**Heavy six-axis robot arm with clamp gripper**

**Who needs it and why**
- Plants that run and repair their own handling lines. They lift heavy tools by robot, and start with a clamp for open frames.
- A middle-priced machine. Downtime hurts more than purchase price.

**Volume:** 1,500 a year.

**Targets**
- Payload 235 kg at the tool flange, tool included, at 2.65 m from the swing axis to the wrist centre.
- Swing at least ±150° at 90°/s; shoulder and elbow 80°/s; wrist joints 100°/s.
- Play at the tool flange from any one wrist joint: 0.3 mm at most.
- Clamp: grips frames from inside, in openings of 650 to 670 mm, up to 20 kg. The frame must not drop if power or air fails.
- Mass up to 1,600 kg, for the plants' hoists.
- Base within 1,300 x 950 mm of floor, sockets included.
- An aisle runs behind: above the base, with the arm upright and facing forward, nothing more than 450 mm behind the swing axis.

**Duty and surroundings**
- Three shifts indoors, in dust and oil mist. Moves last about a second, with pauses between.
- Swing, shoulder and elbow need hard stops that work if the controls fail.

**Must fit**
- Floor plate: eight M24 in four pairs, 110 mm apart, pair centres on a 445 mm radius at 45° to the front; two 25 mm guide pins.
- Tool flange ISO 9409-1-160-11-M12.
- A separate drive cabinet on 400 V three-phase, with 24 V; air at 0.5 to 0.6 MPa.

**Upkeep by the owner**
- Any motor comes out without taking the arm's links apart.
- Joint zeros can be found again with simple pins or gauges.
- A joint can be freed by hand, but never by one key alone.

**Maker**
- A machine builder who buys in drives. The shop can hob and harden gears but cannot grind their teeth. It has no hand-deburring station for large pieces.

The designer's answer:

**1. What the load asks of each joint**

The payload weighs 235 x 9.81 = 2,305 N. I set the shoulder 320 mm ahead of the swing axis and 780 mm up. The lower arm is 1,135 mm long. The forearm's axis lies 200 mm above the elbow, with the wrist 1,182.5 mm out, so elbow to wrist is 1,199 mm. With the lower arm at its 85° limit and the wrist level with the elbow, reach is 320 + 1,131 + 1,199 = 2,650 mm.

There the payload alone puts about 2,305 N x 2.33 m = 5.4 kNm on the shoulder. With the links' weight I estimate 13.4 to 13.6 kNm, and 5.4 kNm at the elbow. The shoulder decides the layout.

**2. Holding the shoulder without a balancer**

A spring or gas balancer would relieve the shoulder. It would stand behind the column, where motor 1 and the hose loops already reach about 370 mm of the 450 allowed, and add roughly 150 kg. I use a larger gearbox instead: 269:1, rated 14 kNm. The 66 Nm motor gives 66 x 269 x 0.8 = 14.2 kNm, and its brake holds 80 x 269 = 21.5 kNm. The drive limits the peak to 22.5 kNm. Twenty-four M16 on a 240 mm circle hold 24 x 130 kN x 0.15 x 0.12 m = 56 kNm by friction.

The price is a gearbox of 160 kg in a long size made to order, whose rating its maker has to confirm.

**3. Bought cycloidal gearboxes where the joint carries overhung load**

Axes 1, 2, 3 and 6 use cycloidal units, whose own main bearings carry the joint. Separate bearings and gears would need more bores in line.

- Axis 1: 191.35:1, rated 3,100 Nm, hollow for the cables. At 100°/s its motor turns at 3,190 of 3,500 rpm.
- Axis 3: 270.176:1, rated 5,600 Nm; the motor gives 28 x 270.176 x 0.8 = 6.05 kNm.
- Axis 6: 81:1, rated 650 Nm; the motor sets the limit, 9.5 x 81 x 0.8 = 616 Nm.

**4. Spur gears in the wrist, without ground teeth**

Axis 4 needs a cable way through its middle, and axis 5 has to fit in one cheek of a fork. Both use the same three spur stages: 20/94, 19/84 and 17/77 teeth, 94.1:1, rated 1,320 Nm. That holds the payload 1,320 / 2,305 = 0.57 m from the bend axis, before the wrist's own weight.

Hardening distorts hobbed teeth, so they are cut with 0.14 to 0.18 mm of play. Fixed centres could leave all of it in the joint. Each countershaft therefore runs in sleeves bored 0.1 mm off centre, with index holes that set the mesh. I expect 3.3 arcmin at the joint: 200 mm x 0.00096 = 0.19 mm at the flange.

**5. Hollow iron links with the cables inside**

Base, frame, lower arm, arm housing, forearm, fork and tilt body are ductile iron. Welded steel would save patterns, but 1,500 sets a year pay for them, and cores give the oil rooms and cable ways directly. General walls are 12 to 20 mm, and thicker under screws and bearings, in the frame's deck and column and where the hoses leave the lower arm.

The forearm's neck is 150 mm outside and 124 mm inside. With the wrist straight, the payload alone bends it with 2,305 N x 0.84 m / 177 cm³ = 11 MPa.

Cables rise through an 88 mm acetal liner in axis 1, where the arm's wires lie loose, so that each takes the twist by itself. Two hoses climb inside the lower arm. The arm's harness enters the forearm from behind; the tool's hose ends at a coupling under the elbow motor, and its lines join the harness there. A rotary feed-through in the hollow motor 6 takes air and signals to the tool.

**6. Stops that fail in a chosen place**

A 42CrMo4 pin under the frame meets a lug on the base at about ±171.5°. Its 48 mm shank bends at 700 MPa x 48³/6 / 138 mm = 93 kN, so a cheap pin should give way before the castings. The frame's nose and the base's lug still have to be worked out for that load. Shoulder and elbow meet polyurethane blocks backed by iron, 1.5° beyond the controlled range. A shoulder block is replaced after an overrun at full speed.

**7. A clamp with one fixed side**

Two jaws with equal force would leave the frame floating between them. Here the right one gets full pressure, 1,963 mm² x 0.5 MPa = 980 N, and runs to its end stop as the datum. The left gets 0.18 MPa less, 625 N, and draws the frame against it. Openings of 643 to 675 mm fit. At friction 0.5 the two sides hold 2 x 625 x 0.5 = 625 N, about three times the weight of 20 kg. Under an oil film friction can fall to about 0.2, which leaves 2 x 625 x 0.2 = 250 N, only 1.3 times the weight, so before release each finger must get a lip that reaches under the frame, sized from the buyer's frames. The lips must enter and leave a 650 mm opening with the jaws drawn in, and need free space under the frame wherever it is picked up or set down.

Without current the valve spreads the jaws, and pilot checks hold the air in. The jaws ride on bought profile rails.

**8. Repairs by the owner**

- Every motor sits on a spigot with four screws. Motor 5 leaves through the cable cheek, and motor 6 upward under its cap once the feed-through is out.
- Reamed 8 mm holes on both sides of every joint take a pin or gauge at zero.
- A battery keeps the turn counts. The brake board has a key for each joint and an enabling key in series.
- Oil from gearbox 1 drains at the connector plate.
- The gripper leaves its top plate as one unit, by four M8, with two dowels to place it again.

**Making**

- Iron links: sand cast on cores, then milled, or turned for the forearm. Most outer faces carry draft, and large machined faces 4 mm of stock.
- Four wrist and gear covers: gravity die cast A356, milled. Ribs in the two gear covers back the countershaft bearings.
- Gears and countershafts: 16MnCr5, turned, hobbed and case hardened; bores and seats ground.
- Cable pipe, trunnion and sleeves: turned C45, ground at their seats.
- Covers, brackets and most gripper plates: laser cut, bent or drilled as needed.
- Gaskets: NBR, cut on a steel-rule die.
- Bought: motors, gearboxes, bearings, seals, dampers, rails, cylinders, valve, connectors.

**Assembly**

1. Screw gearbox 1 under the frame, lower both on the base, and screw up from below. Add cable pipe and motor 1.
2. Fit the boards, gearbox 2, lower arm and motor 2.
3. Hang the arm housing with gearbox 3; add motor 3.
4. Fit the front bearing and seal and draw in the forearm; add the rear bearing, shims, gears, cover and motor 4.
5. Bolt on the fork; set the tilt body between its cheeks; fit trunnions, gears and motor 5.
6. Fit gearbox 6, motor 6, feed-through, harnesses and turning disc.
7. Hang the gripper, close the covers, fill with oil, and set the zeros.

**Check against the brief**

- Payload at 2.65 m: with the tool hanging down, within the ratings by estimate, at 97% on the shoulder and 96% on the elbow; to be tested. The elbow's last 0.2 kNm goes if the load's centre moves out by 0.09 m, so a straight wrist or a long tool needs a lower payload. A straight wrist adds 2,305 N x 0.2 m = 0.46 kNm, which makes 5.86 kNm on the elbow, 105%, and about 14 on the shoulder. Question to the buyer: must 235 kg hold there too? Then gearboxes 2 and 3 need higher ratings, at more mass and cost.
- Speeds: 100, 90, 90, 170, 120 and 190°/s, against 90, 80, 80 and three times 100 asked, and within each motor's speed. Lifting the stretched payload at 80°/s takes about 23 kW from a 12 kW motor, so it holds only for short moves; the motors' heat over the work cycle has to be worked out, then tested.
- Swing: met, ±170° against ±150°.
- Wrist play: 0.19 mm of 0.3 expected on axes 4 and 5; to be tested. Axis 6 may have 10 arcmin at its disc's 100 mm rim, and cycloidal units have about 1.
- Clamp opening: met, 643 to 675 mm for 650 to 670. Grip under oil: not met until the fingers have their lips, and the frames' supports leave room for them. Dry grip, which rests on an assumed friction of 0.5, and holding without power or air: to be tested.
- Mass: the budget is 1,295 kg. My sum of the parts is about 1,430 kg, a tenth over that but inside 1,600; to be weighed.
- Base: met, about 1,140 x 848 mm with sockets, inside 1,300 x 950.
- Rear: met as routed, about 370 mm of 450; check the hoses' sag.
- Hard stops: provided on all three joints; the castings round the swing's pin have to be worked out, and all three tested.
- Three shifts in dust and oil mist: not shown. Gear and bearing life has to be worked out, and the seals are to be tested.
- Floor, flange, supply: met, with eight holes for M24 in pairs 110 mm apart on a 445 mm radius, and two for 25 mm pins; eleven M12 on 160 mm; 400 V, 24 V and 0.5 MPa.
- Motor changes, zeros, two-key release: met. Prop the joint first, because its brake leaves with the motor.
- Cost: not costed; drives and castings have to be quoted for 1,500 a year before a middle price can be claimed.

**Weak spots, accepted or open**

- Gearbox 1 is screwed from under the base, so changing it means lifting the robot.
- Near the ends of elbow and bend travel the gripper can reach the fork or frame; the controller must keep it clear. If the controls fail, the hard stops don't prevent that. Question to the buyer: can he spare elbow and bend range? Then the stops of both must move in.
- After a crash the roots of the shoulder's stop lugs need inspection. They bear 250 MPa in it, the yield point of GJS-400 iron, so the frame must get a higher grade.
- Milled casting edges, the bottom and elbow plates and the rail bars need deburring before paint, and the shop has no station to do it by hand. The mill does it, with a sprung tool that follows the uneven cast edges, and on the elbow plate before it is bent; I accept the machine time.

The model doesn't have these changes yet: its fingers still lack the lips, its frame is listed as ductile iron without the higher grade, its elbow and bend stops still let the gripper reach the fork or frame, and gearboxes 2 and 3 still have the ratings that fall short if 235 kg must hold with a straight wrist.

design.py (build123d, millimetres) builds the pieces and their assembly, and ends with product, the parts list, where each made piece names the folder of its shop programs. Its other words: bodies: what moves as one, the first standing still; joins: how the copies of a body hold; joints: a tree, each at 0 in the pose drawn; stops: copies that meet at the end of a range; couples: gears, screws, belts and cables; order: each copy with the way it comes from, and how far; show: about six seconds of the product at work; stands: false if it is held, hung or bolted down; mounted: what a wall, door or bench holds; yearly: how many are made in a year; spec: the ratings, loads, sizes and flows of such a product; drives: what moves each axis; tools: tool points with their payload; harnesses: wires and cables with their ends, holds and runs, cut to length. Part 1 of 5:

FILE: design.py
"""Six-axis industrial arm, 235 kg at 2.65 m, with a pneumatic clamp gripper."""
from collections import defaultdict, namedtuple
from functools import cache
from math import acos, atan2, cos, hypot, pi, radians, sin, sqrt, tan

from build123d import *


# ---------------------------------------------------------------- axes
SHOULDER_X, SHOULDER_Z = 320, 780
ARM_LENGTH, ELBOW_RISE, FOREARM_LENGTH, FLANGE_REACH = 1135, 200, 1182.5, 200
GRIPPER_TURN = 10
X, Y, Z = Vector(1, 0, 0), Vector(0, 1, 0), Vector(0, 0, 1)
FLOOR = Pos(0, 0, 0)
SHOULDER = Pos(SHOULDER_X, 0, SHOULDER_Z)
UPPER = SHOULDER * Pos(0, 0, ARM_LENGTH + ELBOW_RISE)  # on axis 4, above axis 3
WRIST = UPPER * Pos(FOREARM_LENGTH, 0, 0)
HAND = WRIST * Pos(0, 0, -FLANGE_REACH) * Rot(0, 0, GRIPPER_TURN)

# ---------------------------------------------------------------- foundry and shop sizes
WALL, DRAFT, STOCK = 14, 1.5, 4
LEAD_IN, GRIP, LIGHT_GRIP = 0.8, 0.03, 0.012  # chamfer of a seat; interference of a press fit, and of a small bearing's ring or an m6 dowel
SEAL_SLOPE, SEAL_LEAD, CORD_LEAD = tan(radians(30)), 2, 4  # the gentle lead-in of a bore for a shaft seal or thin O-ring, and for a gearbox's O-ring
DOWEL, SMALL_DOWEL, GRIPPER_DOWEL = (10, 24), (6, 16), (6, 20)
DOWEL_FLOAT = 0.5  # the second dowel of a pair stands in a slot, with so much room each way for scatter and for warm aluminium
# Each axis has two reamed zero holes, one on each link. At its zero a pin passes both (axes 1 to 3), or a two-pin gauge does (axes 4 to 6)
GAUGE_D, GAUGE_DEPTH = 8, 7
RUBBER_GRIP = 2  # interference of a grommet
# A case-hardened wheel bears 180 C, at which its bore grows by 0.00184 d: that is this interference, and d / 1000 to slip on by. Bores are ground to suit.
SHRINK = 0.0008
SLIP, PLAY, WIDE_PLAY = 0.02, 0.04, 0.1  # what comes off a ground journal, off a spigot in a bored seat, and off one in a large milled seat
EDGE_BREAK = 0.4  # round the plates that a hand meets and that are too long to tumble
GASKET, GASKET_SET = 1.5, 1.2  # free and squeezed
PITCH = {3: 0.5, 4: 0.7, 5: 0.8, 6: 1, 8: 1.25, 10: 1.5, 12: 1.75, 16: 2, 20: 1.5}
CLEARANCE = {3: 3.4, 4: 4.5, 5: 5.5, 6: 6.6, 8: 9, 10: 11, 12: 13.5, 16: 17.5}
HEAD = {3: 5.5, 4: 7, 5: 8.5, 6: 10, 8: 13, 10: 16, 12: 18, 16: 24}
CENTRE = ((0, 0),)

# Screws through a piece that is grip thick, into the face "on". All are of class 12.9 and go in with thread locker.
Bolts = namedtuple("Bolts", "on spots d length grip")
# A machined feature whose mouth lies in the plane "on". A face's spots are its outline and d its cutter; cored is the hole that is there before,
# and lead the length of the lead-in that a seal needs (None where a wider seat takes the mouth away).
# A rebate's spots are a corner at its shoulder and the opposite one, and d its cutter.
Cut = namedtuple("Cut", "name kind on spots d depth cored lead", defaults=(0, 0))
Motor = namedtuple("Motor", "side length spigot o_ring circle screw shaft tip reach bore kg")
Gearbox = namedtuple("Gearbox", "spigot depth o_ring flange thick out carrier bore cranks sun case_spots case_screw out_spots out_screw case_pin out_pin kg"
                     " nose_wall", defaults=(12,))
Gear = namedtuple("Gear", "module teeth start end thinning", defaults=(0,))


def shrink(d):
    return round(SHRINK * d, 3)


def polar(r, angle, about=(0, 0)):
    return about[0] + r * cos(radians(angle)), about[1] + r * sin(radians(angle))


def ring(d, count, start=0):
    return tuple(polar(d / 2, start + 360 * k / count) for k in range(count))


def grid(xs, ys):
    return tuple((x, y) for x in xs for y in ys)


def swung(points, angle, about=(0, 0)):
    """Corners or circles, turned about the origin and moved to about."""
    return [(*polar(y, angle + 90, polar(x, angle, about)), *r) for x, y, *r in points]


def seat(at, out, along=None):
    """The plane of a face that looks toward out."""
    return Plane(origin=at, z_dir=out, x_dir=along or (Y if abs(out.X) > 0.9 else X))


def flipped(on, by=0):
    """The plane that lies by further out and looks back."""
    return Plane(origin=on.origin + on.z_dir * by, z_dir=-on.z_dir, x_dir=on.x_dir)


def opposite(spots):
    """The same spots, seen from the flipped plane."""
    return tuple((x, -y) for x, y in spots)


# ---------------------------------------------------------------- outlines: a belt that runs anticlockwise round circles (x, y, r); r < 0 is a hollow bend
def corners(*points):
    """The circles of a polygon whose corners (x, y, r) are rounded."""
    spots = [Vector(p[0], p[1]) for p in points]
    if sum(a.cross(b).Z for a, b in zip(spots, spots[1:] + spots[:1])) < 0:
        return corners(*points[::-1])
    circles = []
    for k, point in enumerate(points):
        back, on = (spots[k - 1] - spots[k]).normalized(), (spots[(k + 1) % len(spots)] - spots[k]).normalized()
        r, turn = point[2] if len(point) > 2 else 0, on.cross(back).Z
        centre = spots[k] + (back + on) * (r / abs(turn)) if r else spots[k]
        circles.append((centre.X, centre.Y, r if turn > 0 else -r))
    return circles


def oblong(x0, x1, y0, y1, r=0):
    return corners((x0, y0, r), (x1, y0, r), (x1, y1, r), (x0, y1, r))


def hollow(a, b, r):
    """The hollow bend that leads from circle a to circle b."""
    span = hypot(b[0] - a[0], b[1] - a[1])
    angle = atan2(b[1] - a[1], b[0] - a[0]) - acos(((a[2] + r) ** 2 + span**2 - (b[2] + r) ** 2) / (2 * span * (a[2] + r)))
    return a[0] + (a[2] + r) * cos(angle), a[1] + (a[2] + r) * sin(angle), -r


def belt(circles, inset=0):
    """The closed wire of an outline, moved inward by inset."""
    if len(circles) == 1:
        return Wire.make_circle(circles[0][2] - inset, Plane(origin=circles[0][:2]))
    normals, bends, edges = [], [], []
    for a, b in zip(circles, [*circles[1:], circles[0]]):
        way = Vector(b[0] - a[0], b[1] - a[1])
        lean = (a[2] - b[2]) / way.length
        normals.append((way * lean + Vector(way.Y, -way.X) * (sqrt(1 - lean**2) if abs(lean) < 1 - 1e-9 else 0)).normalized())
    for k, (x, y, r) in enumerate(circles):
        first, last, centre, radius = normals[k - 1], normals[k], Vector(x, y), r - inset
        if inset and (radius <= 0 <= r or r < 0 <= radius):
            least = (r > 0) - (r < 0)
            centre, radius = centre + (first + last) * ((radius - least) / (1 + first.dot(last))), least
        sweep = atan2(first.cross(last).Z, first.dot(last)) % (2 * pi if r >= 0 else -2 * pi)
        bends.append([centre + n * radius for n in (first, first.rotate(Axis.Z, sweep * 90 / pi), last)])
    for bend, following in zip(bends, [*bends[1:], bends[0]]):
        if (bend[2] - bend[0]).length > 1e-5:
            edges.append(Edge.make_three_point_arc(*bend))
        if (following[0] - bend[2]).length > 1e-5:
            edges.append(Edge.make_line(bend[2], following[0]))
    return Wire(edges)


def spaced(circles, inset, count, phase=0):
    """Spots at even steps round an outline, counted from the middle of its first bend."""
    wire = belt(circles, inset)
    start = wire.edges()[0].length / 2 / wire.length
    return tuple((round(p.X, 1), round(p.Y, 1)) for p in (wire.position_at((start + (k + phase) / count) % 1) for k in range(count)))


# ---------------------------------------------------------------- features
def prism(circles, z0, z1, on=Plane.XY, inset=0):
    return Solid.extrude(on.offset(z0) * Face(belt(circles, inset)), on.z_dir * (z1 - z0))


def pad(circles, z0, z1, edges=(0, 0), on=Plane.XY, inset=0, draft=DRAFT):
    """A lofted pad, drafted away from the plane "on"; edges are the radii round its two ends."""
    levels = [z0, 0, z1] if z0 < 0 < z1 else [z0, z1]
    solid = Solid.make_loft([Pos(0, 0, z) * belt(circles, inset + abs(z) * tan(radians(draft))) for z in levels], ruled=True)
    for end, radius in zip((0, -1), edges):
        if radius:
            solid = solid.fillet(radius, solid.faces().sort_by(Axis.Z)[end].edges())
    return on * solid


def across(circles, y0, y1, edges=(0, 0), inset=0, root=0, draft=DRAFT):
    """A pad along y whose outline is drawn in x and z, at y = root."""
    return pad(circles, root - y1, root - y0, edges[::-1], Plane.XZ.offset(-root), inset, draft)


def turned(profile, on=Plane.XY, angle=360):
    """A solid of revolution from corners (radius, z, rounding)."""
    return on * Solid.revolve(Plane.XZ * Face(belt(corners(*profile))), angle, Axis.Z)


def tube(d, bore, z0, z1, on=Plane.XY):
    return turned([(bore / 2, z0), (d / 2, z0), (d / 2, z1), (bore / 2, z1)], on)


def boss(d, z0, z1, on=Plane.XY, edge=2):
    """A round cast boss that narrows toward z1."""
    return turned([(0, z0), (d / 2 + abs(z1 - z0) * tan(radians(2 * DRAFT)), z0), (d / 2, z1, edge), (0, z1)], on)


def blend(radius, solids):
    """Adds solids to the casting in hand, with a fillet where they meet it."""
    add(solids)
    fillet(edges(Select.NEW), radius)


def each(spots, solid, on=Plane.XY):
    return [on.location * Pos(*spot) * solid for spot in spots]


def drilled_depth(cut):
    """How far the drill's full diameter goes before a tap or reamer."""
    return cut.depth + {"tap": 3 * PITCH.get(cut.d, 0), "ream": 2}.get(cut.kind, 0)


def drill_size(cut):
    return round(cut.d - {"tap": PITCH.get(cut.d, 0), "ream": 0.2}.get(cut.kind, 0) + 0.001, 1)


def lead_in(cut):
    """Length and slope of a seat's chamfer."""
    return (cut.lead, SEAL_SLOPE) if cut.lead else (LEAD_IN, 1)


def removed(cut):
    """The metal that a machined feature takes away."""
    r, top, floor = cut.d / 2, STOCK + 2, -cut.depth
    if cut.kind == "face":
        return [prism(cut.spots, 0, top, cut.on, -2)]
    if cut.kind == "rebate":
        (x0, shoulder), (x1, edge) = cut.spots
        return [prism(oblong(x0 - 1, x1 + 1, shoulder, edge + 1), 0, top, cut.on)]
    if cut.kind == "slot":
        return [prism([(*spot, r) for spot in cut.spots], floor, 0.5, cut.on)]
    if cut.kind == "seat":
        length, slope = lead_in(cut)
        profile = [(0, floor), (r, floor), (r, -length), (r + (length + 0.2) * slope, 0.2), (0, 0.2)]
    elif cut.kind in ("bore", "spot"):
        profile = [(0, floor), (r, floor), (r, top), (0, top)]
    else:
        core, deep = drill_size(cut) / 2, -drilled_depth(cut)
        step = [(core, floor), (r, floor)] if core < r else []
        profile = [(0, deep - core * tan(radians(20))), (core, deep), *step, (r, 0.5), (0, 0.5)]
    return each(cut.spots, turned(profile), cut.on)


def machined(solid, cuts):
    for kinds in (("face", "rebate"), ("seat", "bore", "spot"), ("drill", "tap", "ream", "slot")):
        if tools := [tool for cut in cuts if cut.kind in kinds for tool in removed(cut)]:
            solid = solid.cut(*tools)
    return solid


def tapped(name, bolts, depth=None):
    return Cut(name, "tap", bolts.on, bolts.spots, bolts.d, depth or bolts.length - bolts.grip + 2 * PITCH[bolts.d])


def cleared(name, bolts):
    """Spot faces and clearance holes in the casting that the screws hold."""
    heads = bolts.on.offset(bolts.grip)
    return [Cut(f"{name} spot faces", "spot", heads, bolts.spots, HEAD[bolts.d] + 3, 0),
            Cut(name, "drill", heads, bolts.spots, CLEARANCE[bolts.d], bolts.grip + STOCK + 1)]


def dowel_hole(name, on, spot):
    return Cut(name, "ream", on, (spot,), DOWEL[0], DOWEL[1] / 2)


def hole_and_slot(on, spots, d, depth):
    """For a pair of dowels: a reamed hole places the piece, and a slot that points at it clocks the piece."""
    hole, slot = spots
    heading = atan2(slot[1] - hole[1], slot[0] - hole[0]) * 180 / pi
    return [Cut("dowel hole", "ream", on, (hole,), d, depth),
            Cut("dowel slot", "slot", on, [polar(side * DOWEL_FLOAT, heading, slot) for side in (-1, 1)], d, depth)]


def zero_hole(on, depth=GAUGE_DEPTH):
    return Cut("zero hole", "ream", on, CENTRE, GAUGE_D, depth)


def zero_seat(on, depth=GAUGE_DEPTH):
    return [Cut("zero hole spot face", "spot", on, CENTRE, GAUGE_D + 6, 0), zero_hole(on, depth)]


def plug_hole(on, depth):
    return [Cut("oil plug spot face", "spot", on, CENTRE, 30, 0), Cut("oil plug thread", "tap", on, CENTRE, 20, depth)]


def holes(spots, d, z0, z1, on=Plane.XY):
    return each(spots, tube(d, 0, z0, z1), on)


def disc(d):
    return [(0, 0, d / 2)]


# ---------------------------------------------------------------- bought drives
MOTORS = {
    "Main": Motor(190, 325, 94, (89.5, 3), 230, 12, 35, 24, 68, 0, 38),  # axis 1: 60 N m at standstill with 38 A, brake 80 N m
    "Shoulder": Motor(200, 325, 94, (89.5, 3), 230, 12, 35, 24, 54, 0, 43),  # axis 2: 66 N m with 49 A, brake 80 N m
    "Elbow": Motor(160, 285, 94, (89.5, 3), 190, 10, 28, 17, 51, 0, 21),  # axis 3: 28 N m with 21 A, brake 36 N m
    "Roll": Motor(160, 260, 94, (89.5, 3), 190, 10, 28, 14, 50, 0, 18),  # axis 4: 24 N m with 13 A, brake 18 N m, which the spur teeth bear
    "Bend": Motor(130, 190, 72, (67.5, 3), 150, 8, 22, 14, 50, 0, 11),  # axis 5: 15 N m with 7 A, brake 18 N m
    "Turn": Motor(100, 200, 72, (67.5, 3), 115, 6, 34, 30, 30, 22, 7),  # axis 6: 9.5 N m with 6 A, brake 11 N m
}
MOTOR_FLANGE, MOTOR_SPIGOT, MOTOR_CAP, MOTOR_LID, MOTOR_TIP = 15, 10, 60, 14, 20
# The hollow end of motor 6 has two flats, with 3 mm of wall under them; the round land behind them, shrunk in with retaining compound, is oil-tight.
HOLLOW_FLATS, HOLLOW_FLAT_LENGTH, SPUR_MOTORS = 28, 12, ("Roll", "Bend")
# The input gears of axes 1 and 2 slide onto a long keyed shaft end, and a sunk screw in its DIN 332 centre thread draws them against the shoulder:
# no force goes through the motor's bearings. At the gearbox's peak the key's flank bears 105 MPa
KEYED_MOTORS, LONG_TIP, LONG_TIP_SHOULDER, LONG_KEY = ("Main", "Shoulder"), 40, 12, (8, 7, 36)
INPUT_HUB, INPUT_SCREW, INPUT_GRIP, INPUT_THREAD_DEPTH = (40, 56), (8, 20), 8, 19
LONG_TIP_END = -LONG_TIP_SHOULDER - LONG_TIP
MOTOR_SCREW_LENGTH, END_SCREWS = {12: 30, 10: 30, 8: 30, 6: 25}, grid([0], [-40, 40])
GEARBOXES = {
    1: Gearbox(386, 45, (380.6, 3.53), 500, 55, 72, 340, 130, 120, 150, ring(460, 16, 11.25), 12, ring(280, 12, 15), 16, (230, 0), (140, 0), 105),
    2: Gearbox(368, 99, (359.3, 5.7), 416, 30, 94, 328, 0, 86, 44, ring(392, 32), 12, ring(240, 24), 16, polar(196, 180 / 32), (95, 0), 160, 16),
    3: Gearbox(282, 71, (276, 3.53), 335, 25, 45, 246, 0, 66, 32, ring(310, 33), 12, ring(204, 28), 12, (-155, 0), polar(86, 180 / 28), 58),
    6: Gearbox(158, 44, (152, 3.53), 200, 24, 34, 130, 22, 41, 38, tuple(polar(89, a + b) for a in (0, 180) for b in (-54, -18, 18, 54)), 8,
               ring(76, 10, 18), 10, (-89, 0), (-57, 0), 12),
}
GEARBOX_LID = 12  # gearbox 6 comes with its motor flange
OIL_HOLE_1 = (-103, 0)  # through the carrier, from the lowest point of gearbox 1
PLUGS_6 = [seat((0, side * GEARBOXES[6].flange / 2, -8), Y * side) for side in (-1, 1)]  # fill and drain of gearbox 6
PINION_1, CENTRE_GEAR = Gear(2, 26, 50, 70), Gear(2, 142, 50, 70)


def motor_bolts(size, on):
    motor = MOTORS[size]
    return Bolts(on, ring(motor.circle, 4, 45), motor.screw, MOTOR_SCREW_LENGTH[motor.screw], MOTOR_FLANGE)


def motor_pad(size):
    half = MOTORS[size].side / 2
    return oblong(-half, half, -half, half, 12)


def motor_seat(size, on, depth):
    spigot = MOTORS[size].spigot
    return [Cut("motor pad", "face", on, motor_pad(size), 20, MOTORS[size].side / 2 - spigot / 3),
            Cut("motor seat", "seat", on, CENTRE, spigot, depth, spigot - 3 * STOCK, SEAL_LEAD), tapped("motor screws", motor_bolts(size, on))]


# ---------------------------------------------------------------- spur trains of axes 4 and 5, measured out from the gear room's wall
# The three meshes are hobbed with 0.18, 0.14 and 0.14 of play. At worst the quench takes 0.15, 0.13 and 0.11 of it (0.1% in size, 0.1 out of round).
# Set at their high spots, they keep about 0.07, 0.10 and 0.15: 3.3 arcmin at the joint, 0.2 mm at the flange.
OUTPUT_WHEEL, SLOW_PINION = Gear(3, 77, 2, 38, 0.12), Gear(3, 17, 1, 39, 0.06)
SLOW_WHEEL, FAST_PINION = Gear(2, 84, 40, 58, 0.09), Gear(2, 19, 39, 59, 0.05)
FAST_WHEEL, MOTOR_PINION = Gear(1.5, 94, 2, 20, 0.09), Gear(1.5, 20, 1, 21, 0.05)
STAGES = [(OUTPUT_WHEEL, SLOW_PINION), (SLOW_WHEEL, FAST_PINION), (FAST_WHEEL, MOTOR_PINION)]
# Each countershaft runs in two eccentric sleeves, pinned at the same one of their index holes: a step sets its mesh by 0.015 at most, of 0.14 in all.
SLEEVE_D, SLEEVE_LENGTH, SLEEVE_FLANGE, ECCENTRIC = 52, 14.5, (68, 4), 0.1
INDEX_R, INDEX_ANGLES, INDEX_PIN = 30, range(-72, 73, 12), (3, 10)
INDEX_HOLE = 3.3  # the press fit holds the sleeve; its play on the pin moves the mesh by under 0.001
# Hole and shim are found with slip-fit setting sleeves. Two screws in its flange jack a sleeve out square, with its cup, and free the shim
JACK_SPOTS, JACK_THREAD = ring(2 * INDEX_R, 2, 90), 4
TRAIN_WALL, TRAIN_RIM, TRAIN_SPAN = 29, 39, 60
JOURNAL, FAST_SEAT, SLOW_SEAT, OUTPUT_SEAT, COLLAR = 25, 30, 40, 85, 112
# A 32005 bears 32 kN at rest; the slow pinion puts 8.4 kN on it at rated torque and 12.6 kN at the peak.
SHAFT_BEARING, MAIN_BEARING, FRONT_BEARING = (JOURNAL, 47, 15), (100, 140, 25), (140, 190, 32)  # 32005, 32920, 32928
CONE_GRIP = 0.025  # the large cones turn under their load, so their seats are m5
MAIN_FIT, FRONT_FIT = MAIN_BEARING[0] + CONE_GRIP, FRONT_BEARING[0] + CONE_GRIP
SHAFT_CAGE_ROOM, MAIN_CAGE_ROOM = (42, 3), (131, 5)  # behind the cups: diameter, depth
PIPE_SEAL, FRONT_SEAL, REAR_SEAL, TILT_SEAL, STEM_SEAL = (110, 130, 12), (160, 190, 13), (75, 95, 10), (100, 120, 8), (20, 28, 4)
SHAFT_KEY, OUTPUT_KEY, MOTOR_KEY = (8, 7, 16), (10, 8, 28), (5, 5, 16)  # DIN 6885: width, height, length
SLOW_KEY_AT, FAST_KEY_AT, OUTPUT_KEY_AT, OUTPUT_KEY_TURNS = 49, 20, 18, (0, 180)
# By friction alone motor pinion, fast, slow and roll wheel hold 54, 510, 560 and 2250 N m, against peaks of 36, 100, 440 and 1980; their keys back that.
FAST_FIT, SLOW_FIT, OUTPUT_FIT = (d + shrink(d) for d in (FAST_SEAT, SLOW_SEAT, OUTPUT_SEAT))
PULLER_SPOTS, PULLER_THREAD = ring(150, 4, 45), 12  # a puller on the forearm's tail draws the roll wheel with 53 kN, none of it through a bearing
PINION_WASHER, PINION_SCREW, CENTRE_THREAD_DEPTH = (5.3, 20, 2), (5, 12), 13  # in the motor shaft's DIN 332 centre thread
SHAFT_SHIM, SHIM = (42, 52, 0.5), (100, 120, 1)  # DIN 988, made up with slip-fit gauges to preload the bearings
PRELOAD, BEND_PRELOAD = 0.05, 0.3  # on axis 5 the fork's cheeks spring in; the bearing in its dry cheek is packed with grease
BEARING_DEPTH = MAIN_BEARING[2]
COVER_HEIGHT, COVER_WALL, COVER_GRIP, COVER_SLOPE, RIM_INSET = 43, 7, 10, 20, 7.5  # the oil-tight covers lie on flange sealant


def train(headings):
    """Place and turn of the output wheel, the slow shaft, the fast shaft and the motor, with the teeth in mesh."""
    shafts = [((0, 0), 0)]
    for (wheel, pinion), heading in zip(STAGES, headings):
        at, turn = shafts[-1]
        shafts.append((polar(wheel.module * (wheel.teeth + pinion.teeth) / 2, heading, at),
                       heading + 180 - (180 - (heading - turn) * wheel.teeth) / pinion.teeth))
    return shafts


TRAIN_4, TRAIN_5 = train((10, -45, 84)), train((0, 0, 0))


def sleeves(shafts):
    """Centre and turn of each countershaft's sleeves: at the middle index hole their throw lies across the mesh that they set."""
    turns = [atan2(b[1] - a[1], b[0] - a[0]) * 180 / pi + 90 for (a, _), (b, _) in zip(shafts, shafts[1:3])]
    return [(polar(-ECCENTRIC, turn, spot), turn) for (spot, _), turn in zip(shafts[1:], turns)]


def countershafts(shafts):
    return tuple(centre for centre, _ in sleeves(shafts))


def index_pins(shafts):
    return tuple(polar(INDEX_R, turn, centre) for centre, turn in sleeves(shafts))


def sleeve_seats(on, centres, pins, shim=0):
    (flange, sunk), depth = SLEEVE_FLANGE, SHAFT_BEARING[2] + shim
    return [*[Cut("countershaft boss", "face", on, [(*centre, 40)], 20, 40) for centre in centres],
            Cut("sleeve flange recesses", "bore", on, centres, flange + 1, sunk),
            Cut("sleeve seats", "seat", on.offset(-sunk), centres, SLEEVE_D, depth - sunk),
            Cut("cage reliefs", "bore", on.offset(-depth), centres, SHAFT_CAGE_ROOM[0], SHAFT_CAGE_ROOM[1] - shim),
            Cut("index pins", "ream", on.offset(-sunk), pins, INDEX_PIN[0], INDEX_PIN[1] - sunk)]


def train_motor(wall, shafts):
    return flipped(wall.shift_origin(wall.from_local_coords(shafts[3][0])), -TRAIN_WALL)


def cover_bolts(rim, outline, count):
    return Bolts(rim, spaced(outline, RIM_INSET, count), 6, 20, COVER_GRIP)


def cover_dowels(outline, count):
    return spaced(outline, RIM_INSET, count, 0.5)[2 :: count // 2]


# ---------------------------------------------------------------- hose clamps and their brackets
GROMMET, TRUNNION_GROMMET = (54, 18, 14), (54, 13, 14)  # outside, bore, width
HOSE, HOSE_PITCH, CLAMP_WIDTH, CLAMP_THICK = 48, 58, 20, 60
BUNDLES, BUNDLE_CLAMP_THICK = ((28, 30), (-12, 12)), 36  # place and bore for the arm's harness and for the tool lines
BRACKET_THICK, BRACKET_WIDTH, BRACKET_FOOT, BRACKET_EYE, BEND_RADIUS = 5, 40, 36, 66, 7.5
BRACKET_SPOTS = grid([-22], [-10, 10])
BRACKET_PAD = oblong(-BRACKET_FOOT, 0, -22, 22, 8)


def bracket_bolts(on):
    return Bolts(on, BRACKET_SPOTS, 6, 16, BRACKET_THICK)


def bracket_seat(on):
    return [Cut("bracket pad", "face", on, BRACKET_PAD, 20, 18), tapped("bracket screws", bracket_bolts(on))]


# ---------------------------------------------------------------- base
BASE_TOP, SKIRT_Z, SKIRT_R, NECK_R, SHOULDER_OF_SKIRT = 250, 15, 348, 262, 165
FOOT_R, FOOT_TIP, FOOT_HALF, FOOT_TOP, FOOT_PAD = 445, 530, 135, 50, [(0, -55, 42), (0, 55, 42)]
FEET = [Plane.XY.rotated((0, 0, angle)) for angle in (45, 135, 225, 315)]
FLOOR_HOLES = tuple(polar(55, angle + side, polar(FOOT_R, angle)) for angle in (45, 135, 225, 315) for side in (-90, 90))  # for M24
BOX_REAR, BOX_FRONT, BOX_HALF, BOX_TOP, SHEET = -680, -445, 340, 242, 3
BOX = oblong(BOX_REAR, BOX_FRONT, -BOX_HALF, BOX_HALF, 24)
BOX_RIM = oblong(BOX_REAR + 5, BOX_FRONT - 5, 5 - BOX_HALF, BOX_HALF - 5, 19)
STOP_R = 372
STOP_LUG, STOP_LUG_TOP = oblong(-STOP_R - 36, -STOP_R + 36, -26, 26, 12), 290
STOP_BEAM, STOP_BEAM_Z = oblong(-STOP_R - 45, -STOP_R + 70, -260, 260, 10), 196  # under the duct's roof, from wall to wall
SKIRT = [(0, SKIRT_Z), (SKIRT_R, SKIRT_Z), (SKIRT_R - 5, SHOULDER_OF_SKIRT, 14), (NECK_R + 2, 226, 16), (NECK_R, BASE_TOP - 2, 5), (0, BASE_TOP - 2)]
SCALLOP = [(308, 0, 19), (380, 0, 24)]
SCALLOP_ANGLES = range(-135, 136, 18)
SOLE = corners((280, -FOOT_HALF, 5), (FOOT_R + 15, -FOOT_HALF, 30), (FOOT_TIP, -70, 30), (FOOT_TIP, 70, 30), (FOOT_R + 15, FOOT_HALF, 30),
               (280, FOOT_HALF, 5))
RIB = corners((270, 20), (FOOT_R + 20, 20), (FOOT_R + 20, FOOT_TOP - 8), (345, SHOULDER_OF_SKIRT - 4, 30), (270, SHOULDER_OF_SKIRT - 4))
DUCT = corners((-200, -150, 20), (-200, 150, 20), (-300, 190, 60), (-470, 312, 20), (-470, -312, 20), (-300, -190, 60))
BASE_ROOF = 35
BASE_CEILING = BASE_TOP - BASE_ROOF - STOCK
SKIRT_ROOM = [(0, 0), (314, 0), (314, 42), (332, 52, 8), (329, 148, 10), (280, 158, 10), (246, 230, 14), (185, 230, 8), (170, BASE_CEILING, 8),
              (51, BASE_CEILING), (51, BASE_TOP + 30), (0, BASE_TOP + 30)]
DUCT_ROOM = corners((-240, -120, 20), (-240, 120, 20), (-320, 180, 40), (-480, 290, 14), (-480, -290, 14), (-320, -180, 40))
DUCT_SUMP = corners((-352, -150, 14), (-352, 150, 14), (-478, 140, 14), (-478, -140, 14))
BASE_FACE = seat((0, 0, BASE_TOP), Z)
BASE_BOLTS = Bolts(flipped(BASE_FACE), GEARBOXES[1].out_spots, 16, 60, BASE_ROOF)
PIPE_BORE, PIPE_FLANGE, PIPE_O_RING, PIPE_O_RING_AT = 98, 150, (105, 3), 22
PIPE_BOLTS = Bolts(flipped(BASE_FACE, -BASE_BOLTS.grip), ring(132, 4, 45), 6, 16, 6)
LINER_BORE, LINER_COLLAR, LINER_LIP, LINER_GRIP = 88, 104, 6, 0.08  # the liner's lips stand past both ends of the steel pipe
BOTTOM_D = 672
BOTTOM_BOLTS = Bolts(seat((0, 0, SKIRT_Z + 5), -Z), ring(BOTTOM_D - 22, 8, 22.5), 6, 12, SHEET)
LID_BOLTS = Bolts(seat((0, 0, BOX_TOP), Z), grid([BOX_REAR + 12.5, BOX_FRONT - 12.5], range(-300, 301, 120))
                  + grid([(BOX_REAR + BOX_FRONT) / 2], [12.5 - BOX_HALF, BOX_HALF - 12.5]), 6, 12, SHEET)
PANEL, PANEL_WINDOW = oblong(-220, 220, -80, 80, 12), oblong(-195, 195, -55, 55, 15)
PANEL_BOLTS = Bolts(seat((BOX_REAR - 2, 0, 125), -X), grid([-205, -68, 68, 205], [-68, 68]), 6, 16, BRACKET_THICK + GASKET_SET)
BOX_FLOOR, BOX_UNDERSIDE, WEEP_HOLES = 12, seat((0, 0, SKIRT_Z), -Z), grid([BOX_REAR + 50], [-280, 280])
BASE_BRACKET = seat((BOX_FRONT - 42, -120, SKIRT_Z + BOX_FLOOR), Z, Y)  # the harness clamp stands under the lid, where a hand reaches it
BASE_EARTH, EARTH_LEDGE = seat((-560, 42 - BOX_HALF, 175), Z), oblong(-17, 17, -32, 17, 12)  # spot faced to bare iron, under the lid
OIL_DRAIN = seat((*OIL_HOLE_1, BASE_TOP - BASE_ROOF), -Z)  # a hose leads from here to the connector plate
BASE_LUG_ANGLES, BASE_LUG_TOP = (63, -99), 240  # for the zero hole, and for an added stop
ZERO_1 = polar(318, BASE_LUG_ANGLES[0])
BASE_CUTS = [
    *[Cut("foot", "face", flipped(foot.shift_origin(foot.x_dir * FOOT_R)), FOOT_PAD, 20, 42) for foot in FEET],
    Cut("guide pin holes", "ream", flipped(Plane.XY), ring(2 * FOOT_R, 2, 45), 25, FOOT_TOP + 1),
    Cut("bottom plate recess", "bore", BOTTOM_BOLTS.on.offset(5), CENTRE, BOTTOM_D + 2, 5, BOTTOM_D - 50),
    tapped("bottom plate screws", BOTTOM_BOLTS),
    Cut("pipe flange seat", "bore", PIPE_BOLTS.on, CENTRE, PIPE_FLANGE + 4, 0, PIPE_BORE),
    Cut("pipe seat", "seat", PIPE_BOLTS.on, CENTRE, PIPE_SEAL[0], BASE_BOLTS.grip + STOCK + 1, PIPE_BORE),
    tapped("pipe screws", PIPE_BOLTS),
    *cleared("gearbox screws", BASE_BOLTS),
    *plug_hole(OIL_DRAIN, 16),
    Cut("oil hole", "drill", OIL_DRAIN, CENTRE, 14, BASE_ROOF + 1),
    Cut("weep holes", "drill", BOX_UNDERSIDE, WEEP_HOLES, 8, BOX_FLOOR + 2),
    Cut("bracket screws", "tap", flipped(BASE_BRACKET, -BOX_FLOOR), BRACKET_SPOTS, 6, BOX_FLOOR + 2),
    Cut("gearbox face", "face", BASE_FACE.offset(3), disc(380), 20, 145),
    Cut("gearbox pilot", "seat", BASE_FACE.offset(3), CENTRE, GEARBOXES[1].carrier, 3, PIPE_BORE),
    dowel_hole("gearbox dowel", BASE_FACE, GEARBOXES[1].out_pin),
    *zero_seat(seat((*ZERO_1, BASE_LUG_TOP - 2), Z)),
    Cut("stop lug", "face", seat((0, 0, STOP_LUG_TOP), Z), STOP_LUG, 20, 26),
    Cut("box rim", "face", LID_BOLTS.on, BOX_RIM, 20, 17),
    tapped("cover screws", LID_BOLTS),
    Cut("earth stud spot face", "spot", BASE_EARTH, CENTRE, 19, 0),
    Cut("earth stud", "tap", BASE_EARTH, CENTRE, 6, 16),
    Cut("floor screw spot faces", "spot", seat((0, 0, FOOT_TOP - 2), Z), FLOOR_HOLES, 46, 0),
    Cut("floor screw holes", "drill", seat((0, 0, FOOT_TOP - 2), Z), FLOOR_HOLES, 25, FOOT_TOP),
    Cut("connector plate seat", "face", PANEL_BOLTS.on, PANEL, 20, 32),
    tapped("connector plate screws", PANEL_BOLTS),
]

# ---------------------------------------------------------------- frame
FRAME_Z, DRUM_R, DECK_Z, RING_R, RING_Y = BASE_TOP + GEARBOXES[1].out, 272, 440, 212, 82
DRUM = [(0, FRAME_Z + 2), (DRUM_R, FRAME_Z + 2, 2), (DRUM_R, 418, 12), (0, DECK_Z - 6)]
COLUMN = [(SHOULDER_X, SHOULDER_Z, RING_R), (-192, 640, -300), (96, 420, 18), (398, 430, 18), (626, 480, -210)]
BUTTRESS = [(150, 402), (268, 402), (226, 575), (202, 575), (204, 445, 45), (150, 420)]
BUTTRESS_SWEEP = [(-70, 838, 410)]
GUSSET = corners((200, 36), (385, 36), (385, 78), (200, 215))
# The shoulder's load reaches the drum round four inside corners. Buttress and upper gusset are filleted, a cove lies under the column's nose,
# and the pocket's rear corner stands on a flared foot
BUTTRESS_FILLET, GUSSET_FILLET = 20, 10
NOSE_COVE, NOSE_COVE_ANGLES = [(DRUM_R - 16, 370), (DRUM_R, 370), (DRUM_R, 400, 25), (DRUM_R + 28, 413), (DRUM_R - 16, 413)], (-8, 14)
POCKET_FOOT, POCKET_FOOT_AT = [(0, 412), (62, 412), (62, 418), (22, 428, 16), (8, 490), (0, 490)], (-54, 142)
# The tie braces the column against the pocket, and flares into its back
TIE, TIE_ZS = corners((112, 40), (215, 40), (215, 146), (60, 146), (60, 133), (112, 133, 45)), (638, 660)
FRAME_RECESS = corners((130, 450, 20), (325, 450, 20), (392, 572, 16), (230, 576, 40), (130, 648, 16))
GEARBOX_1 = seat((0, 0, FRAME_Z), Z)
GEARBOX_2 = seat((SHOULDER_X, -46, SHOULDER_Z), Y)
MOTOR_1 = seat((-PINION_1.module * (PINION_1.teeth + CENTRE_GEAR.teeth) / 2, 0, DECK_Z), Z, Y)
MOTOR_2, RING_FLOOR = seat((SHOULDER_X, 90, SHOULDER_Z), Y, -X), 73
CASE_1_BOLTS = Bolts(flipped(GEARBOX_1), GEARBOXES[1].case_spots, 12, 80, GEARBOXES[1].thick)
CASE_2_BOLTS = Bolts(flipped(GEARBOX_2), GEARBOXES[2].case_spots, 12, 60, GEARBOXES[2].thick)
NOSE, PIPE_SEAL_FACE = seat((STOP_R, 0, 408), -Z), seat((0, 0, 408), -Z)
# The stop pin is the weak link of axis 1: it bends at 93 kN, when its socket bears 290 MPa, and takes the 5.5 kJ of a full swing within 25 degrees.
PIN_D, PIN_DROP, PIN_SHANK, PIN_DEPTH, PIN_GROOVE_AT = 58, 158, 48, 110, 92
NOSE_HALF = 50
NOSE_BLOCK = corners((STOP_R - 62, 410, 8), (STOP_R + 54, 410, 8), (STOP_R + 62, 585, 8), (STOP_R + 30, 585, 8),
                     (STOP_R + 6, 536, 8), (STOP_R - 52, 536, 8))
PIN_SCREW = seat((STOP_R, 2 - NOSE_HALF, NOSE.origin.Z + PIN_GROOVE_AT), -Y)
CHIMNEY_D, CHIMNEY_SEAT, CHIMNEY_DEPTH, CHIMNEY_HEIGHT = 128, 122, 16, 126  # the guard round the harness, from the deck up to its clamp
CHIMNEY_GRIP, CHIMNEY_GROMMET = 0.09, (114, 14)  # its interference; outside and width of its grommet
POCKET = seat((78, 262, 545), Y, -X)  # holds the boards and the battery
POCKET_RIM, POCKET_DEPTH, POCKET_ENTRY = oblong(-146, 146, -120, 120, 26), 112, seat((0, 205, 665), Z)
POCKET_BOLTS = Bolts(POCKET, grid([-138.5, 138.5], [-90, 0, 90]) + grid([0], [-112.5, 112.5]), 6, 12, SHEET)
POCKET_FLOOR = POCKET.offset(-POCKET_DEPTH)
MEASURING_BOARD, BRAKE_BOARD, BOARD_THICK, BOARD_INSET = (130, 90), (80, 150), 2, 5
MEASURING_AT, BRAKE_AT, BATTERY_AT = (50, -46), (-78, 0), (-14, 47)
MEASURING_POST, BRAKE_POST, BUTTON_PITCH, BUTTON_HEIGHT = 10, 100, 18, 5
BUTTONS = [(0, (3 - k) * BUTTON_PITCH) for k in range(7)]  # one for each brake, and the enabling key
BATTERY_FOOT = 5
BATTERY_BOLTS = Bolts(POCKET_FLOOR, grid([BATTERY_AT[0]], [BATTERY_AT[1] - 40, BATTERY_AT[1] + 40]), 4, 12, BATTERY_FOOT)
BATTERY_PAD = oblong(BATTERY_AT[0] - 14, BATTERY_AT[0] + 14, BATTERY_AT[1] - 48, BATTERY_AT[1] + 48, 10)
FRAME_BRACKETS = [seat((100, 44, SHOULDER_Z - 48), -X, Y), seat((-170, 185, DECK_Z), Z, Vector(*polar(1, 125))),
                  seat((-175, -165, DECK_Z), Z, Vector(*polar(1, 250))), seat((100, -28, 590), -X, Y)]
FRAME_PLUGS = [seat((-20, -115, DECK_Z - 4), Z), seat((-70, DRUM_R - 4, 385), Y),  # fill and level of gearbox 1, drain and fill of gearbox 2
               *[seat((SHOULDER_X, RING_FLOOR + 4, SHOULDER_Z + z), Y) for z in (-135, 135)]]
SHOULDER_RANGE, ELBOW_RANGE, OVERRUN = (-65, 85), (-180, 70), 1.5  # the dampers are met so far beyond the controller's range
# Blocks of polyurethane, struck flat and backed by iron; under the stretched arm and its payload they bear 18 to 23 MPa. Length, thickness, height
SHOULDER_BLOCK, ELBOW_BLOCK, BLOCK_FOOT = (50, 40, 66), (38, 34, 36), 5
SHOULDER_BLOCK_R, HORN_HALF, ZERO_2_R = 242, 30, 250
SHOULDER_BLOCK_FACE, SHOULDER_LUG_R = HORN_HALF + 1 + SHOULDER_BLOCK[1], SHOULDER_BLOCK_R + SHOULDER_BLOCK[0] / 2 + 3
# An overrun at full speed and load crushes a damper with 230 kN, and it is then replaced. With their heels and cheeks the lugs bear that at 250 MPa.
LUG_HEELS = [(150, 124, 8), (110, 70, 6)], [(104, 196, 8), (60, 130, 6)]  # rear and front: along the face, behind it, rounding
LUG_CHEEK, LUG_CHEEK_ENDS, LUG_CHEEK_YS = [(170, -110, 6), (202, -100, 6), (254, -4, 20), (254, 28, 12)], ((170, 20, 6), (150, 70, 6)), (-12, 18)


def shoulder_lugs(*shapes):
    """Outlines at the rear and the front end of the shoulder's travel."""
    return [corners(*swung([(r, side * (SHOULDER_BLOCK_FACE + thick), edge) for r, thick, edge in shape], 90 - limit + side * OVERRUN,
                           (SHOULDER_X, SHOULDER_Z))) for shape, limit, side in zip(shapes, SHOULDER_RANGE, (1, -1))]


SHOULDER_LUGS = shoulder_lugs(*([(176, 0, 6), (SHOULDER_LUG_R, 0, 6), (SHOULDER_LUG_R, 34, 14), *heel] for heel in LUG_HEELS))
SHOULDER_CHEEKS = shoulder_lugs(*([*LUG_CHEEK, corner] for corner in LUG_CHEEK_ENDS))


def board_holes(size, at=(0, 0)):
    return grid(*([middle + side * (length / 2 - BOARD_INSET) for side in (-1, 1)] for middle, length in zip(at, size)))


BOARD_POSTS = board_holes(MEASURING_BOARD, MEASURING_AT) + board_holes(BRAKE_BOARD, BRAKE_AT)
FRAME_CUTS = [
    Cut("gearbox 1 face", "face", CASE_1_BOLTS.on, disc(GEARBOXES[1].flange + 2), 20, 62),
    Cut("gearbox 1 seat", "seat", CASE_1_BOLTS.on, CENTRE, GEARBOXES[1].spigot, 46, GEARBOXES[1].spigot - 2 * STOCK, CORD_LEAD),
    tapped("gearbox 1 screws", CASE_1_BOLTS),
    dowel_hole("gearbox 1 dowel", CASE_1_BOLTS.on, GEARBOXES[1].case_pin),
    *zero_seat(seat((*ZERO_1, FRAME_Z + 9), -Z), 30),
    Cut("pipe seal face", "face", PIPE_SEAL_FACE, disc(156), 20, 30),
    Cut("cable guard seat", "seat", PIPE_SEAL_FACE, CENTRE, CHIMNEY_SEAT, 34, 114, None),
    Cut("pipe seal seat", "seat", PIPE_SEAL_FACE, CENTRE, PIPE_SEAL[1], PIPE_SEAL[2], CHIMNEY_SEAT, SEAL_LEAD),
    Cut("stop pin face", "face", NOSE, disc(64), 20, 32),
    Cut("stop pin socket", "seat", NOSE, CENTRE, PIN_SHANK, PIN_DEPTH + 2),
    *motor_seat("Main", MOTOR_1, 42),
    *[cut for on in FRAME_BRACKETS for cut in bracket_seat(on)],
    Cut("gearbox 2 face", "face", CASE_2_BOLTS.on, disc(2 * RING_R - 8), 20, 42),
    Cut("gearbox 2 seat", "seat", CASE_2_BOLTS.on, CENTRE, GEARBOXES[2].spigot, GEARBOXES[2].depth + 1, GEARBOXES[2].spigot - 4 * STOCK,
        CORD_LEAD),
    tapped("gearbox 2 screws", CASE_2_BOLTS),
    dowel_hole("gearbox 2 dowel", CASE_2_BOLTS.on, GEARBOXES[2].case_pin),
    *zero_seat(seat((SHOULDER_X, -10, SHOULDER_Z + ZERO_2_R), -Y), 38),
    Cut("set screw spot face", "spot", PIN_SCREW, CENTRE, 16, 0),
    Cut("set screw", "tap", PIN_SCREW, CENTRE, 10, 30),
    *motor_seat("Shoulder", MOTOR_2, 37),
    Cut("pocket rim", "face", POCKET, POCKET_RIM, 20, 17),
    tapped("pocket cover screws", POCKET_BOLTS),
    Cut("board post spot faces", "spot", POCKET_FLOOR, BOARD_POSTS, 12, 0),
    Cut("board posts", "tap", POCKET_FLOOR, BOARD_POSTS, 3, 7),
    Cut("battery pad", "face", POCKET_FLOOR, BATTERY_PAD, 20, 14),
    tapped("battery screws", BATTERY_BOLTS),
    *[cut for on in FRAME_PLUGS for cut in plug_hole(on, 36)],
]

# ---------------------------------------------------------------- lower arm, about axis 2
ARM_PARTING, ARM_EDGE = -184, 13
ARM_HUB, ARM_HEAD = (0, 0, 182), (0, ARM_LENGTH, 153)
ARM_OUTLINE = [ARM_HUB, hollow(ARM_HUB, ARM_HEAD, 12000), ARM_HEAD, hollow(ARM_HEAD, ARM_HUB, 12000)]
ARM_ROWS = [(-200, -199, -112), (-70, -218, -112), (60, -248, -113), (250, -287, -121), (460, -309, -139), (730, -322, -160), (950, -324, -169),
            (1135, -305, -170), (1300, -256, -170)]  # z, outer y, inner y
HUB_FACE = seat((0, GEARBOX_2.origin.Y - GEARBOXES[2].out, 0), -Y)
HEAD_FACE = seat((0, -165, ARM_LENGTH), -Y)
HUB_BOLTS = Bolts(HUB_FACE, GEARBOXES[2].out_spots, 16, 50, 26)
HEAD_BOLTS = Bolts(HEAD_FACE, GEARBOXES[3].out_spots, 12, 60, 36)
HUB_OPENING, HEAD_OPENING, PILOT = 280, 236, 3
# The hub is set back for the long nose of gearbox 2, which continues the hub's outline up to the frame's ring.
# Inside, a ramp leads from the hub into the arm's wall
NOSE_R = GEARBOXES[2].carrier / 2 + GEARBOXES[2].nose_wall
HUB_STEP, HUB_STEP_EDGE, HUB_RAMP = [(0, 0, NOSE_R + 7), (-470, -220, 10), (470, -220, 10)], 5, 60
HUB_FRONT, HUB_BACK = HUB_FACE.origin.Y + PILOT + STOCK, HUB_FACE.origin.Y - HUB_BOLTS.grip - 2  # as cast
ARM_WINDOWS = (560, 770)
HOSE_WAY_FILLET = 50  # the side wall's load passes round the corners of the hoses' way out
# The rear wall ends there, and swells inward to 30 toward its end
SWELL_TOP, SWELL_FOOT_R, SWELL_FOOT_ANGLE = (-66, 250, 100), 134, 225
ARM_ROOM_OUTLINE = [*ARM_OUTLINE, SWELL_TOP, (*polar(ARM_HUB[2] - SWELL_FOOT_R, SWELL_FOOT_ANGLE), SWELL_FOOT_R)]
OUTER_BOSSES, INNER_BOSSES = (*grid([-75, -15], [835, 895]), (-50, 465), *grid([-60, 40], [215, 265])), grid([-85, 85], [490, 630])  # left blank, to be drilled for added equipment
DAMPER_LUG, DAMPER_LUG_FACE = oblong(-70, 70, 213, 312, 24), seat((0, -84, 0), Y, -X)
HORN, HORN_HEIGHT = oblong(-HORN_HALF, HORN_HALF, 217, 306, 12), SHOULDER_BLOCK[2]  # each damper is squeezed against iron, so its screw takes no load
ELBOW_BLOCK_R, ELBOW_BLOCK_ANGLES, ELBOW_BACK_HEIGHT = 192, (-129, -51), 35
ELBOW_BACKS = [swung(oblong(174, 210, side * (ELBOW_BLOCK[1] / 2 + 1), side * 58, 6), angle, (0, ARM_LENGTH))
               for angle, side in zip(ELBOW_BLOCK_ANGLES, (1, -1))]
ELBOW_DAMPER_FACE = seat((0, HEAD_FACE.origin.Y, 0), Y, -X)
SHOULDER_DAMPERS = Bolts(DAMPER_LUG_FACE, [(side * (SHOULDER_BLOCK_FACE - SHOULDER_BLOCK[1] / 2), SHOULDER_BLOCK_R) for side in (-1, 1)], 8, 20, BLOCK_FOOT)
ELBOW_DAMPERS = Bolts(ELBOW_DAMPER_FACE, [polar(ELBOW_BLOCK_R, angle, (0, ARM_LENGTH)) for angle in ELBOW_BLOCK_ANGLES], 8, 20, BLOCK_FOOT)
ARM_ZERO_3 = seat((0, HEAD_FACE.origin.Y + ELBOW_BACK_HEIGHT - 2, ARM_LENGTH - ELBOW_BLOCK_R), Y)

ARM_CLAMPS = [Bolts(seat((0, y, z), -Y), CENTRE, 8, 45, 28) for y, z in ((-268, 290), (-294, 700))]
ARM_CUTS = [
    *[cut for on, d, box in ((HUB_FACE, 2 * NOSE_R + 4, GEARBOXES[2]), (HEAD_FACE, 274, GEARBOXES[3])) for cut in (
        Cut("hub face", "face", flipped(on, -PILOT), disc(d), 20, d / 2 - 70),
        Cut("gearbox pilot", "seat", flipped(on, -PILOT), CENTRE, box.carrier, PILOT, 140),
        dowel_hole("gearbox dowel", flipped(on), box.out_pin))],
    Cut("horn", "face", DAMPER_LUG_FACE.offset(HORN_HEIGHT), HORN, 20, HORN_HALF),
    zero_hole(DAMPER_LUG_FACE.offset(HORN_HEIGHT).shift_origin(DAMPER_LUG_FACE.from_local_coords((0, ZERO_2_R, HORN_HEIGHT)))),
    *zero_seat(ARM_ZERO_3),
    *[cut for bolts in (SHOULDER_DAMPERS, ELBOW_DAMPERS) for cut in (
        Cut("damper spot faces", "spot", bolts.on, bolts.spots, 34, 0), tapped("damper screws", bolts, 24))],
    *cleared("gearbox 2 screws", HUB_BOLTS),
    *cleared("gearbox 3 screws", HEAD_BOLTS),
    *[cut for bolts in ARM_CLAMPS for cut in cleared("clamp screw", bolts)],
]

# ---------------------------------------------------------------- arm housing and forearm, about axis 4 above axis 3
BARREL_R, BARREL_FRONT, ELBOW_R = 114, 150, 174
ELBOW_LUG = corners(*[corner for angle, limit, side in zip(ELBOW_BLOCK_ANGLES, ELBOW_RANGE, (-1, 1)) for corner in swung(
    [(r, side * ELBOW_BLOCK[1] / 2, 4) for r in (174, 213)[::side]], angle + limit + side * OVERRUN, (0, -ELBOW_RISE))])  # meets the elbow dampers
ELBOW_LUG_FOOT = corners((100, -90), (195, -90, 8), (195, -140, 8), (140, -175))
HOUSING_ZERO_3 = seat((0, -112, -ELBOW_RISE - ELBOW_BLOCK_R), -Y)
GEARBOX_3 = seat((0, HEAD_FACE.origin.Y + GEARBOXES[3].out, -ELBOW_RISE), Y)
CASE_3_BOLTS = Bolts(flipped(GEARBOX_3), GEARBOXES[3].case_spots, 12, 50, GEARBOXES[3].thick)
ELBOW_WALL_Y, ELBOW_PAD_RISE = -29, 14  # the pads stand so high that their threads end 6 mm or more short of the oil
MOTOR_3 = seat((0, ELBOW_WALL_Y + ELBOW_PAD_RISE, -ELBOW_RISE), Y)
WALL_4 = seat((-189, 0, 0), -X)
RIM_4, MOTOR_4 = WALL_4.offset(TRAIN_RIM), train_motor(WALL_4, TRAIN_4)
GEAR_CASE = [(0, -8, 150), (372, -88, 42), (372, 122, 42), (0, 118, 60)]
COVER_4_BOLTS, COVER_4_DOWELS = cover_bolts(RIM_4, GEAR_CASE, 14), cover_dowels(GEAR_CASE, 14)
BARREL = [(0, -170), (BARREL_R + 22, -170), (BARREL_R, -125, 60), (BARREL_R, BARREL_FRONT - 22), (BARREL_R - 3, BARREL_FRONT - 18),
          (BARREL_R - 3, BARREL_FRONT + STOCK), (0, BARREL_FRONT + STOCK)]
BARREL_ROOM = [(0, -148), (98, -148, 12), (98, 85, 8), (88, 85), (88, BARREL_FRONT + 30), (0, BARREL_FRONT + 30)]
BARREL_BAND = [(BARREL_R - 8, 36), (BARREL_R + 3, 48, 6), (BARREL_R + 3, 96, 6), (BARREL_R - 8, 108)]
ELBOW = [(0, -ELBOW_RISE, ELBOW_R), (112, -52, 14), (-150, -40, 20)]
BARREL_FACE = seat((BARREL_FRONT, 0, 0), X)
FRONT_BEARING_X = BARREL_FRONT - 52
TOP_CLAMP_SEAT, TOP_CLAMP_TURN = seat((85, -15, BARREL_R + 22), Z), 20
TOP_CLAMP_PAD = oblong(-40, 40, -22, 22, 14)
ELBOW_PLATE = seat((50, MOTOR_3.origin.Y, -440), Y)
ELBOW_PLATE_BOLTS = Bolts(ELBOW_PLATE, grid([-95, -50, -15], [-115]), 8, 20, BRACKET_THICK)
ELBOW_PLATE_PAD = oblong(-110, 0, -128, -102, 10)
HOUSING_PLUGS = [seat((x, ELBOW_WALL_Y - 2, -ELBOW_RISE + z), Y) for x, z in ((112, 20), (-105, -55))]


def gear_room_cuts(wall, outline, bolts, shafts=None, dowels=None):
    cuts = [Cut("cover rim", "face", bolts.on, outline, 20, 17), tapped("cover screws", bolts),
            Cut("main bearing boss", "face", wall, disc(170), 20, 30),
            Cut("main bearing seat", "seat", wall, CENTRE, MAIN_BEARING[1] - GRIP, BEARING_DEPTH, 112),
            Cut("cage room", "bore", wall.offset(-BEARING_DEPTH), CENTRE, *MAIN_CAGE_ROOM, 112),
            Cut("shoulder bore", "seat", wall.offset(-BEARING_DEPTH - MAIN_CAGE_ROOM[1]), CENTRE, TILT_SEAL[1], 12, 112, SEAL_LEAD / 2)]
    if shafts:
        cuts += [*sleeve_seats(wall, countershafts(shafts), index_pins(shafts)), Cut("cover dowels", "ream", bolts.on, dowels, 6, 8)]
    return cuts


HOUSING_CUTS = [
    Cut("gearbox 3 face", "face", CASE_3_BOLTS.on, disc(2 * ELBOW_R - 10), 20, 36),
    Cut("gearbox 3 seat", "seat", CASE_3_BOLTS.on, CENTRE, GEARBOXES[3].spigot, GEARBOXES[3].depth + 1, GEARBOXES[3].spigot - 4 * STOCK,
        CORD_LEAD),
    tapped("gearbox 3 screws", CASE_3_BOLTS),
    dowel_hole("gearbox 3 dowel", CASE_3_BOLTS.on, GEARBOXES[3].case_pin),
    *zero_seat(HOUSING_ZERO_3, 24),
    *motor_seat("Elbow", MOTOR_3, 24),
    Cut("elbow plate pad", "face", ELBOW_PLATE, ELBOW_PLATE_PAD, 20, 13),
    tapped("elbow plate screws", ELBOW_PLATE_BOLTS),
    *[cut for on in HOUSING_PLUGS for cut in plug_hole(on, 20)],
    *zero_seat(seat((BARREL_FRONT - 35, BARREL_R - 2, 0), Y)),
    *gear_room_cuts(WALL_4, GEAR_CASE, COVER_4_BOLTS, TRAIN_4, COVER_4_DOWELS),
    Cut("barrel face", "face", BARREL_FACE, disc(2 * BARREL_R - 6), 20, 24),
    Cut("front bearing seat", "seat", BARREL_FACE, CENTRE, FRONT_BEARING[1] - GRIP, BARREL_FRONT - FRONT_BEARING_X, 174, SEAL_LEAD),
    *motor_seat("Roll", MOTOR_4, 30),
    Cut("clamp pad", "face", TOP_CLAMP_SEAT, TOP_CLAMP_PAD, 20, 22),
    Cut("clamp stud", "tap", TOP_CLAMP_SEAT, CENTRE, 12, 18),
]
FOREARM_R, FOREARM_NECK, FOREARM_END, FOREARM_TAIL, FOREARM_BORE = 102, 75, 625, -269, 54
WRIST_SPIGOT, LOCK_NUT = 130, (80, 105, 15)  # KMK16, M80 x 2
FOREARM_ZERO = zero_seat(seat((FOREARM_R - 2, 0, BARREL_FRONT + 13), X))

# ---------------------------------------------------------------- wrist, about its centre
CHEEK_R, CHEEK_GAP, FORK_ROOT, TILT_R, TILT_HALF = 137, 91, -230, 135, 88
WALL_5, CABLE_WALL = seat((0, -129, 0), -Y, -X), seat((0, 129, 0), Y, -X)
RIM_5, CABLE_RIM, MOTOR_5 = WALL_5.offset(TRAIN_RIM), CABLE_WALL.offset(TRAIN_RIM), train_motor(WALL_5, TRAIN_5)
TRUNNION_BOSS = [(56, 0), (126, 0, 4), (134, 14), (56, 14)]
CHEEK = [(0, 0, CHEEK_R), (392, -70, 42), (392, 70, 42)]
CHEEK_PANEL, PANEL_RISE = [(0, 0, 52), (330, -26, 22), (330, 26, 22)], 3  # the raised field on each wrist cover
BADGE_D, BADGE_DEPTH = 72, 2  # the round recess in that field, on axis 5
COVER_5_BOLTS, CABLE_COVER_BOLTS, COVER_5_DOWELS = cover_bolts(RIM_5, CHEEK, 12), cover_bolts(CABLE_RIM, CHEEK, 12), cover_dowels(CHEEK, 12)
FORK_FACE = seat((FOREARM_END - FOREARM_LENGTH, 0, 0), -X)
FORK_BOLTS, FORK_DOWEL = Bolts(FORK_FACE, ring(178, 12, 15), 12, 50, 26), ((0, 89),)
NECK_ROWS = [(FORK_FACE.origin.X - STOCK, 102, 102, 100), (-520, 108, 104, 92), (-470, 134, 108, 66), (-425, 152, 110, 48), (-385, 156, 111, 44)]  # x, half width, half height, corner
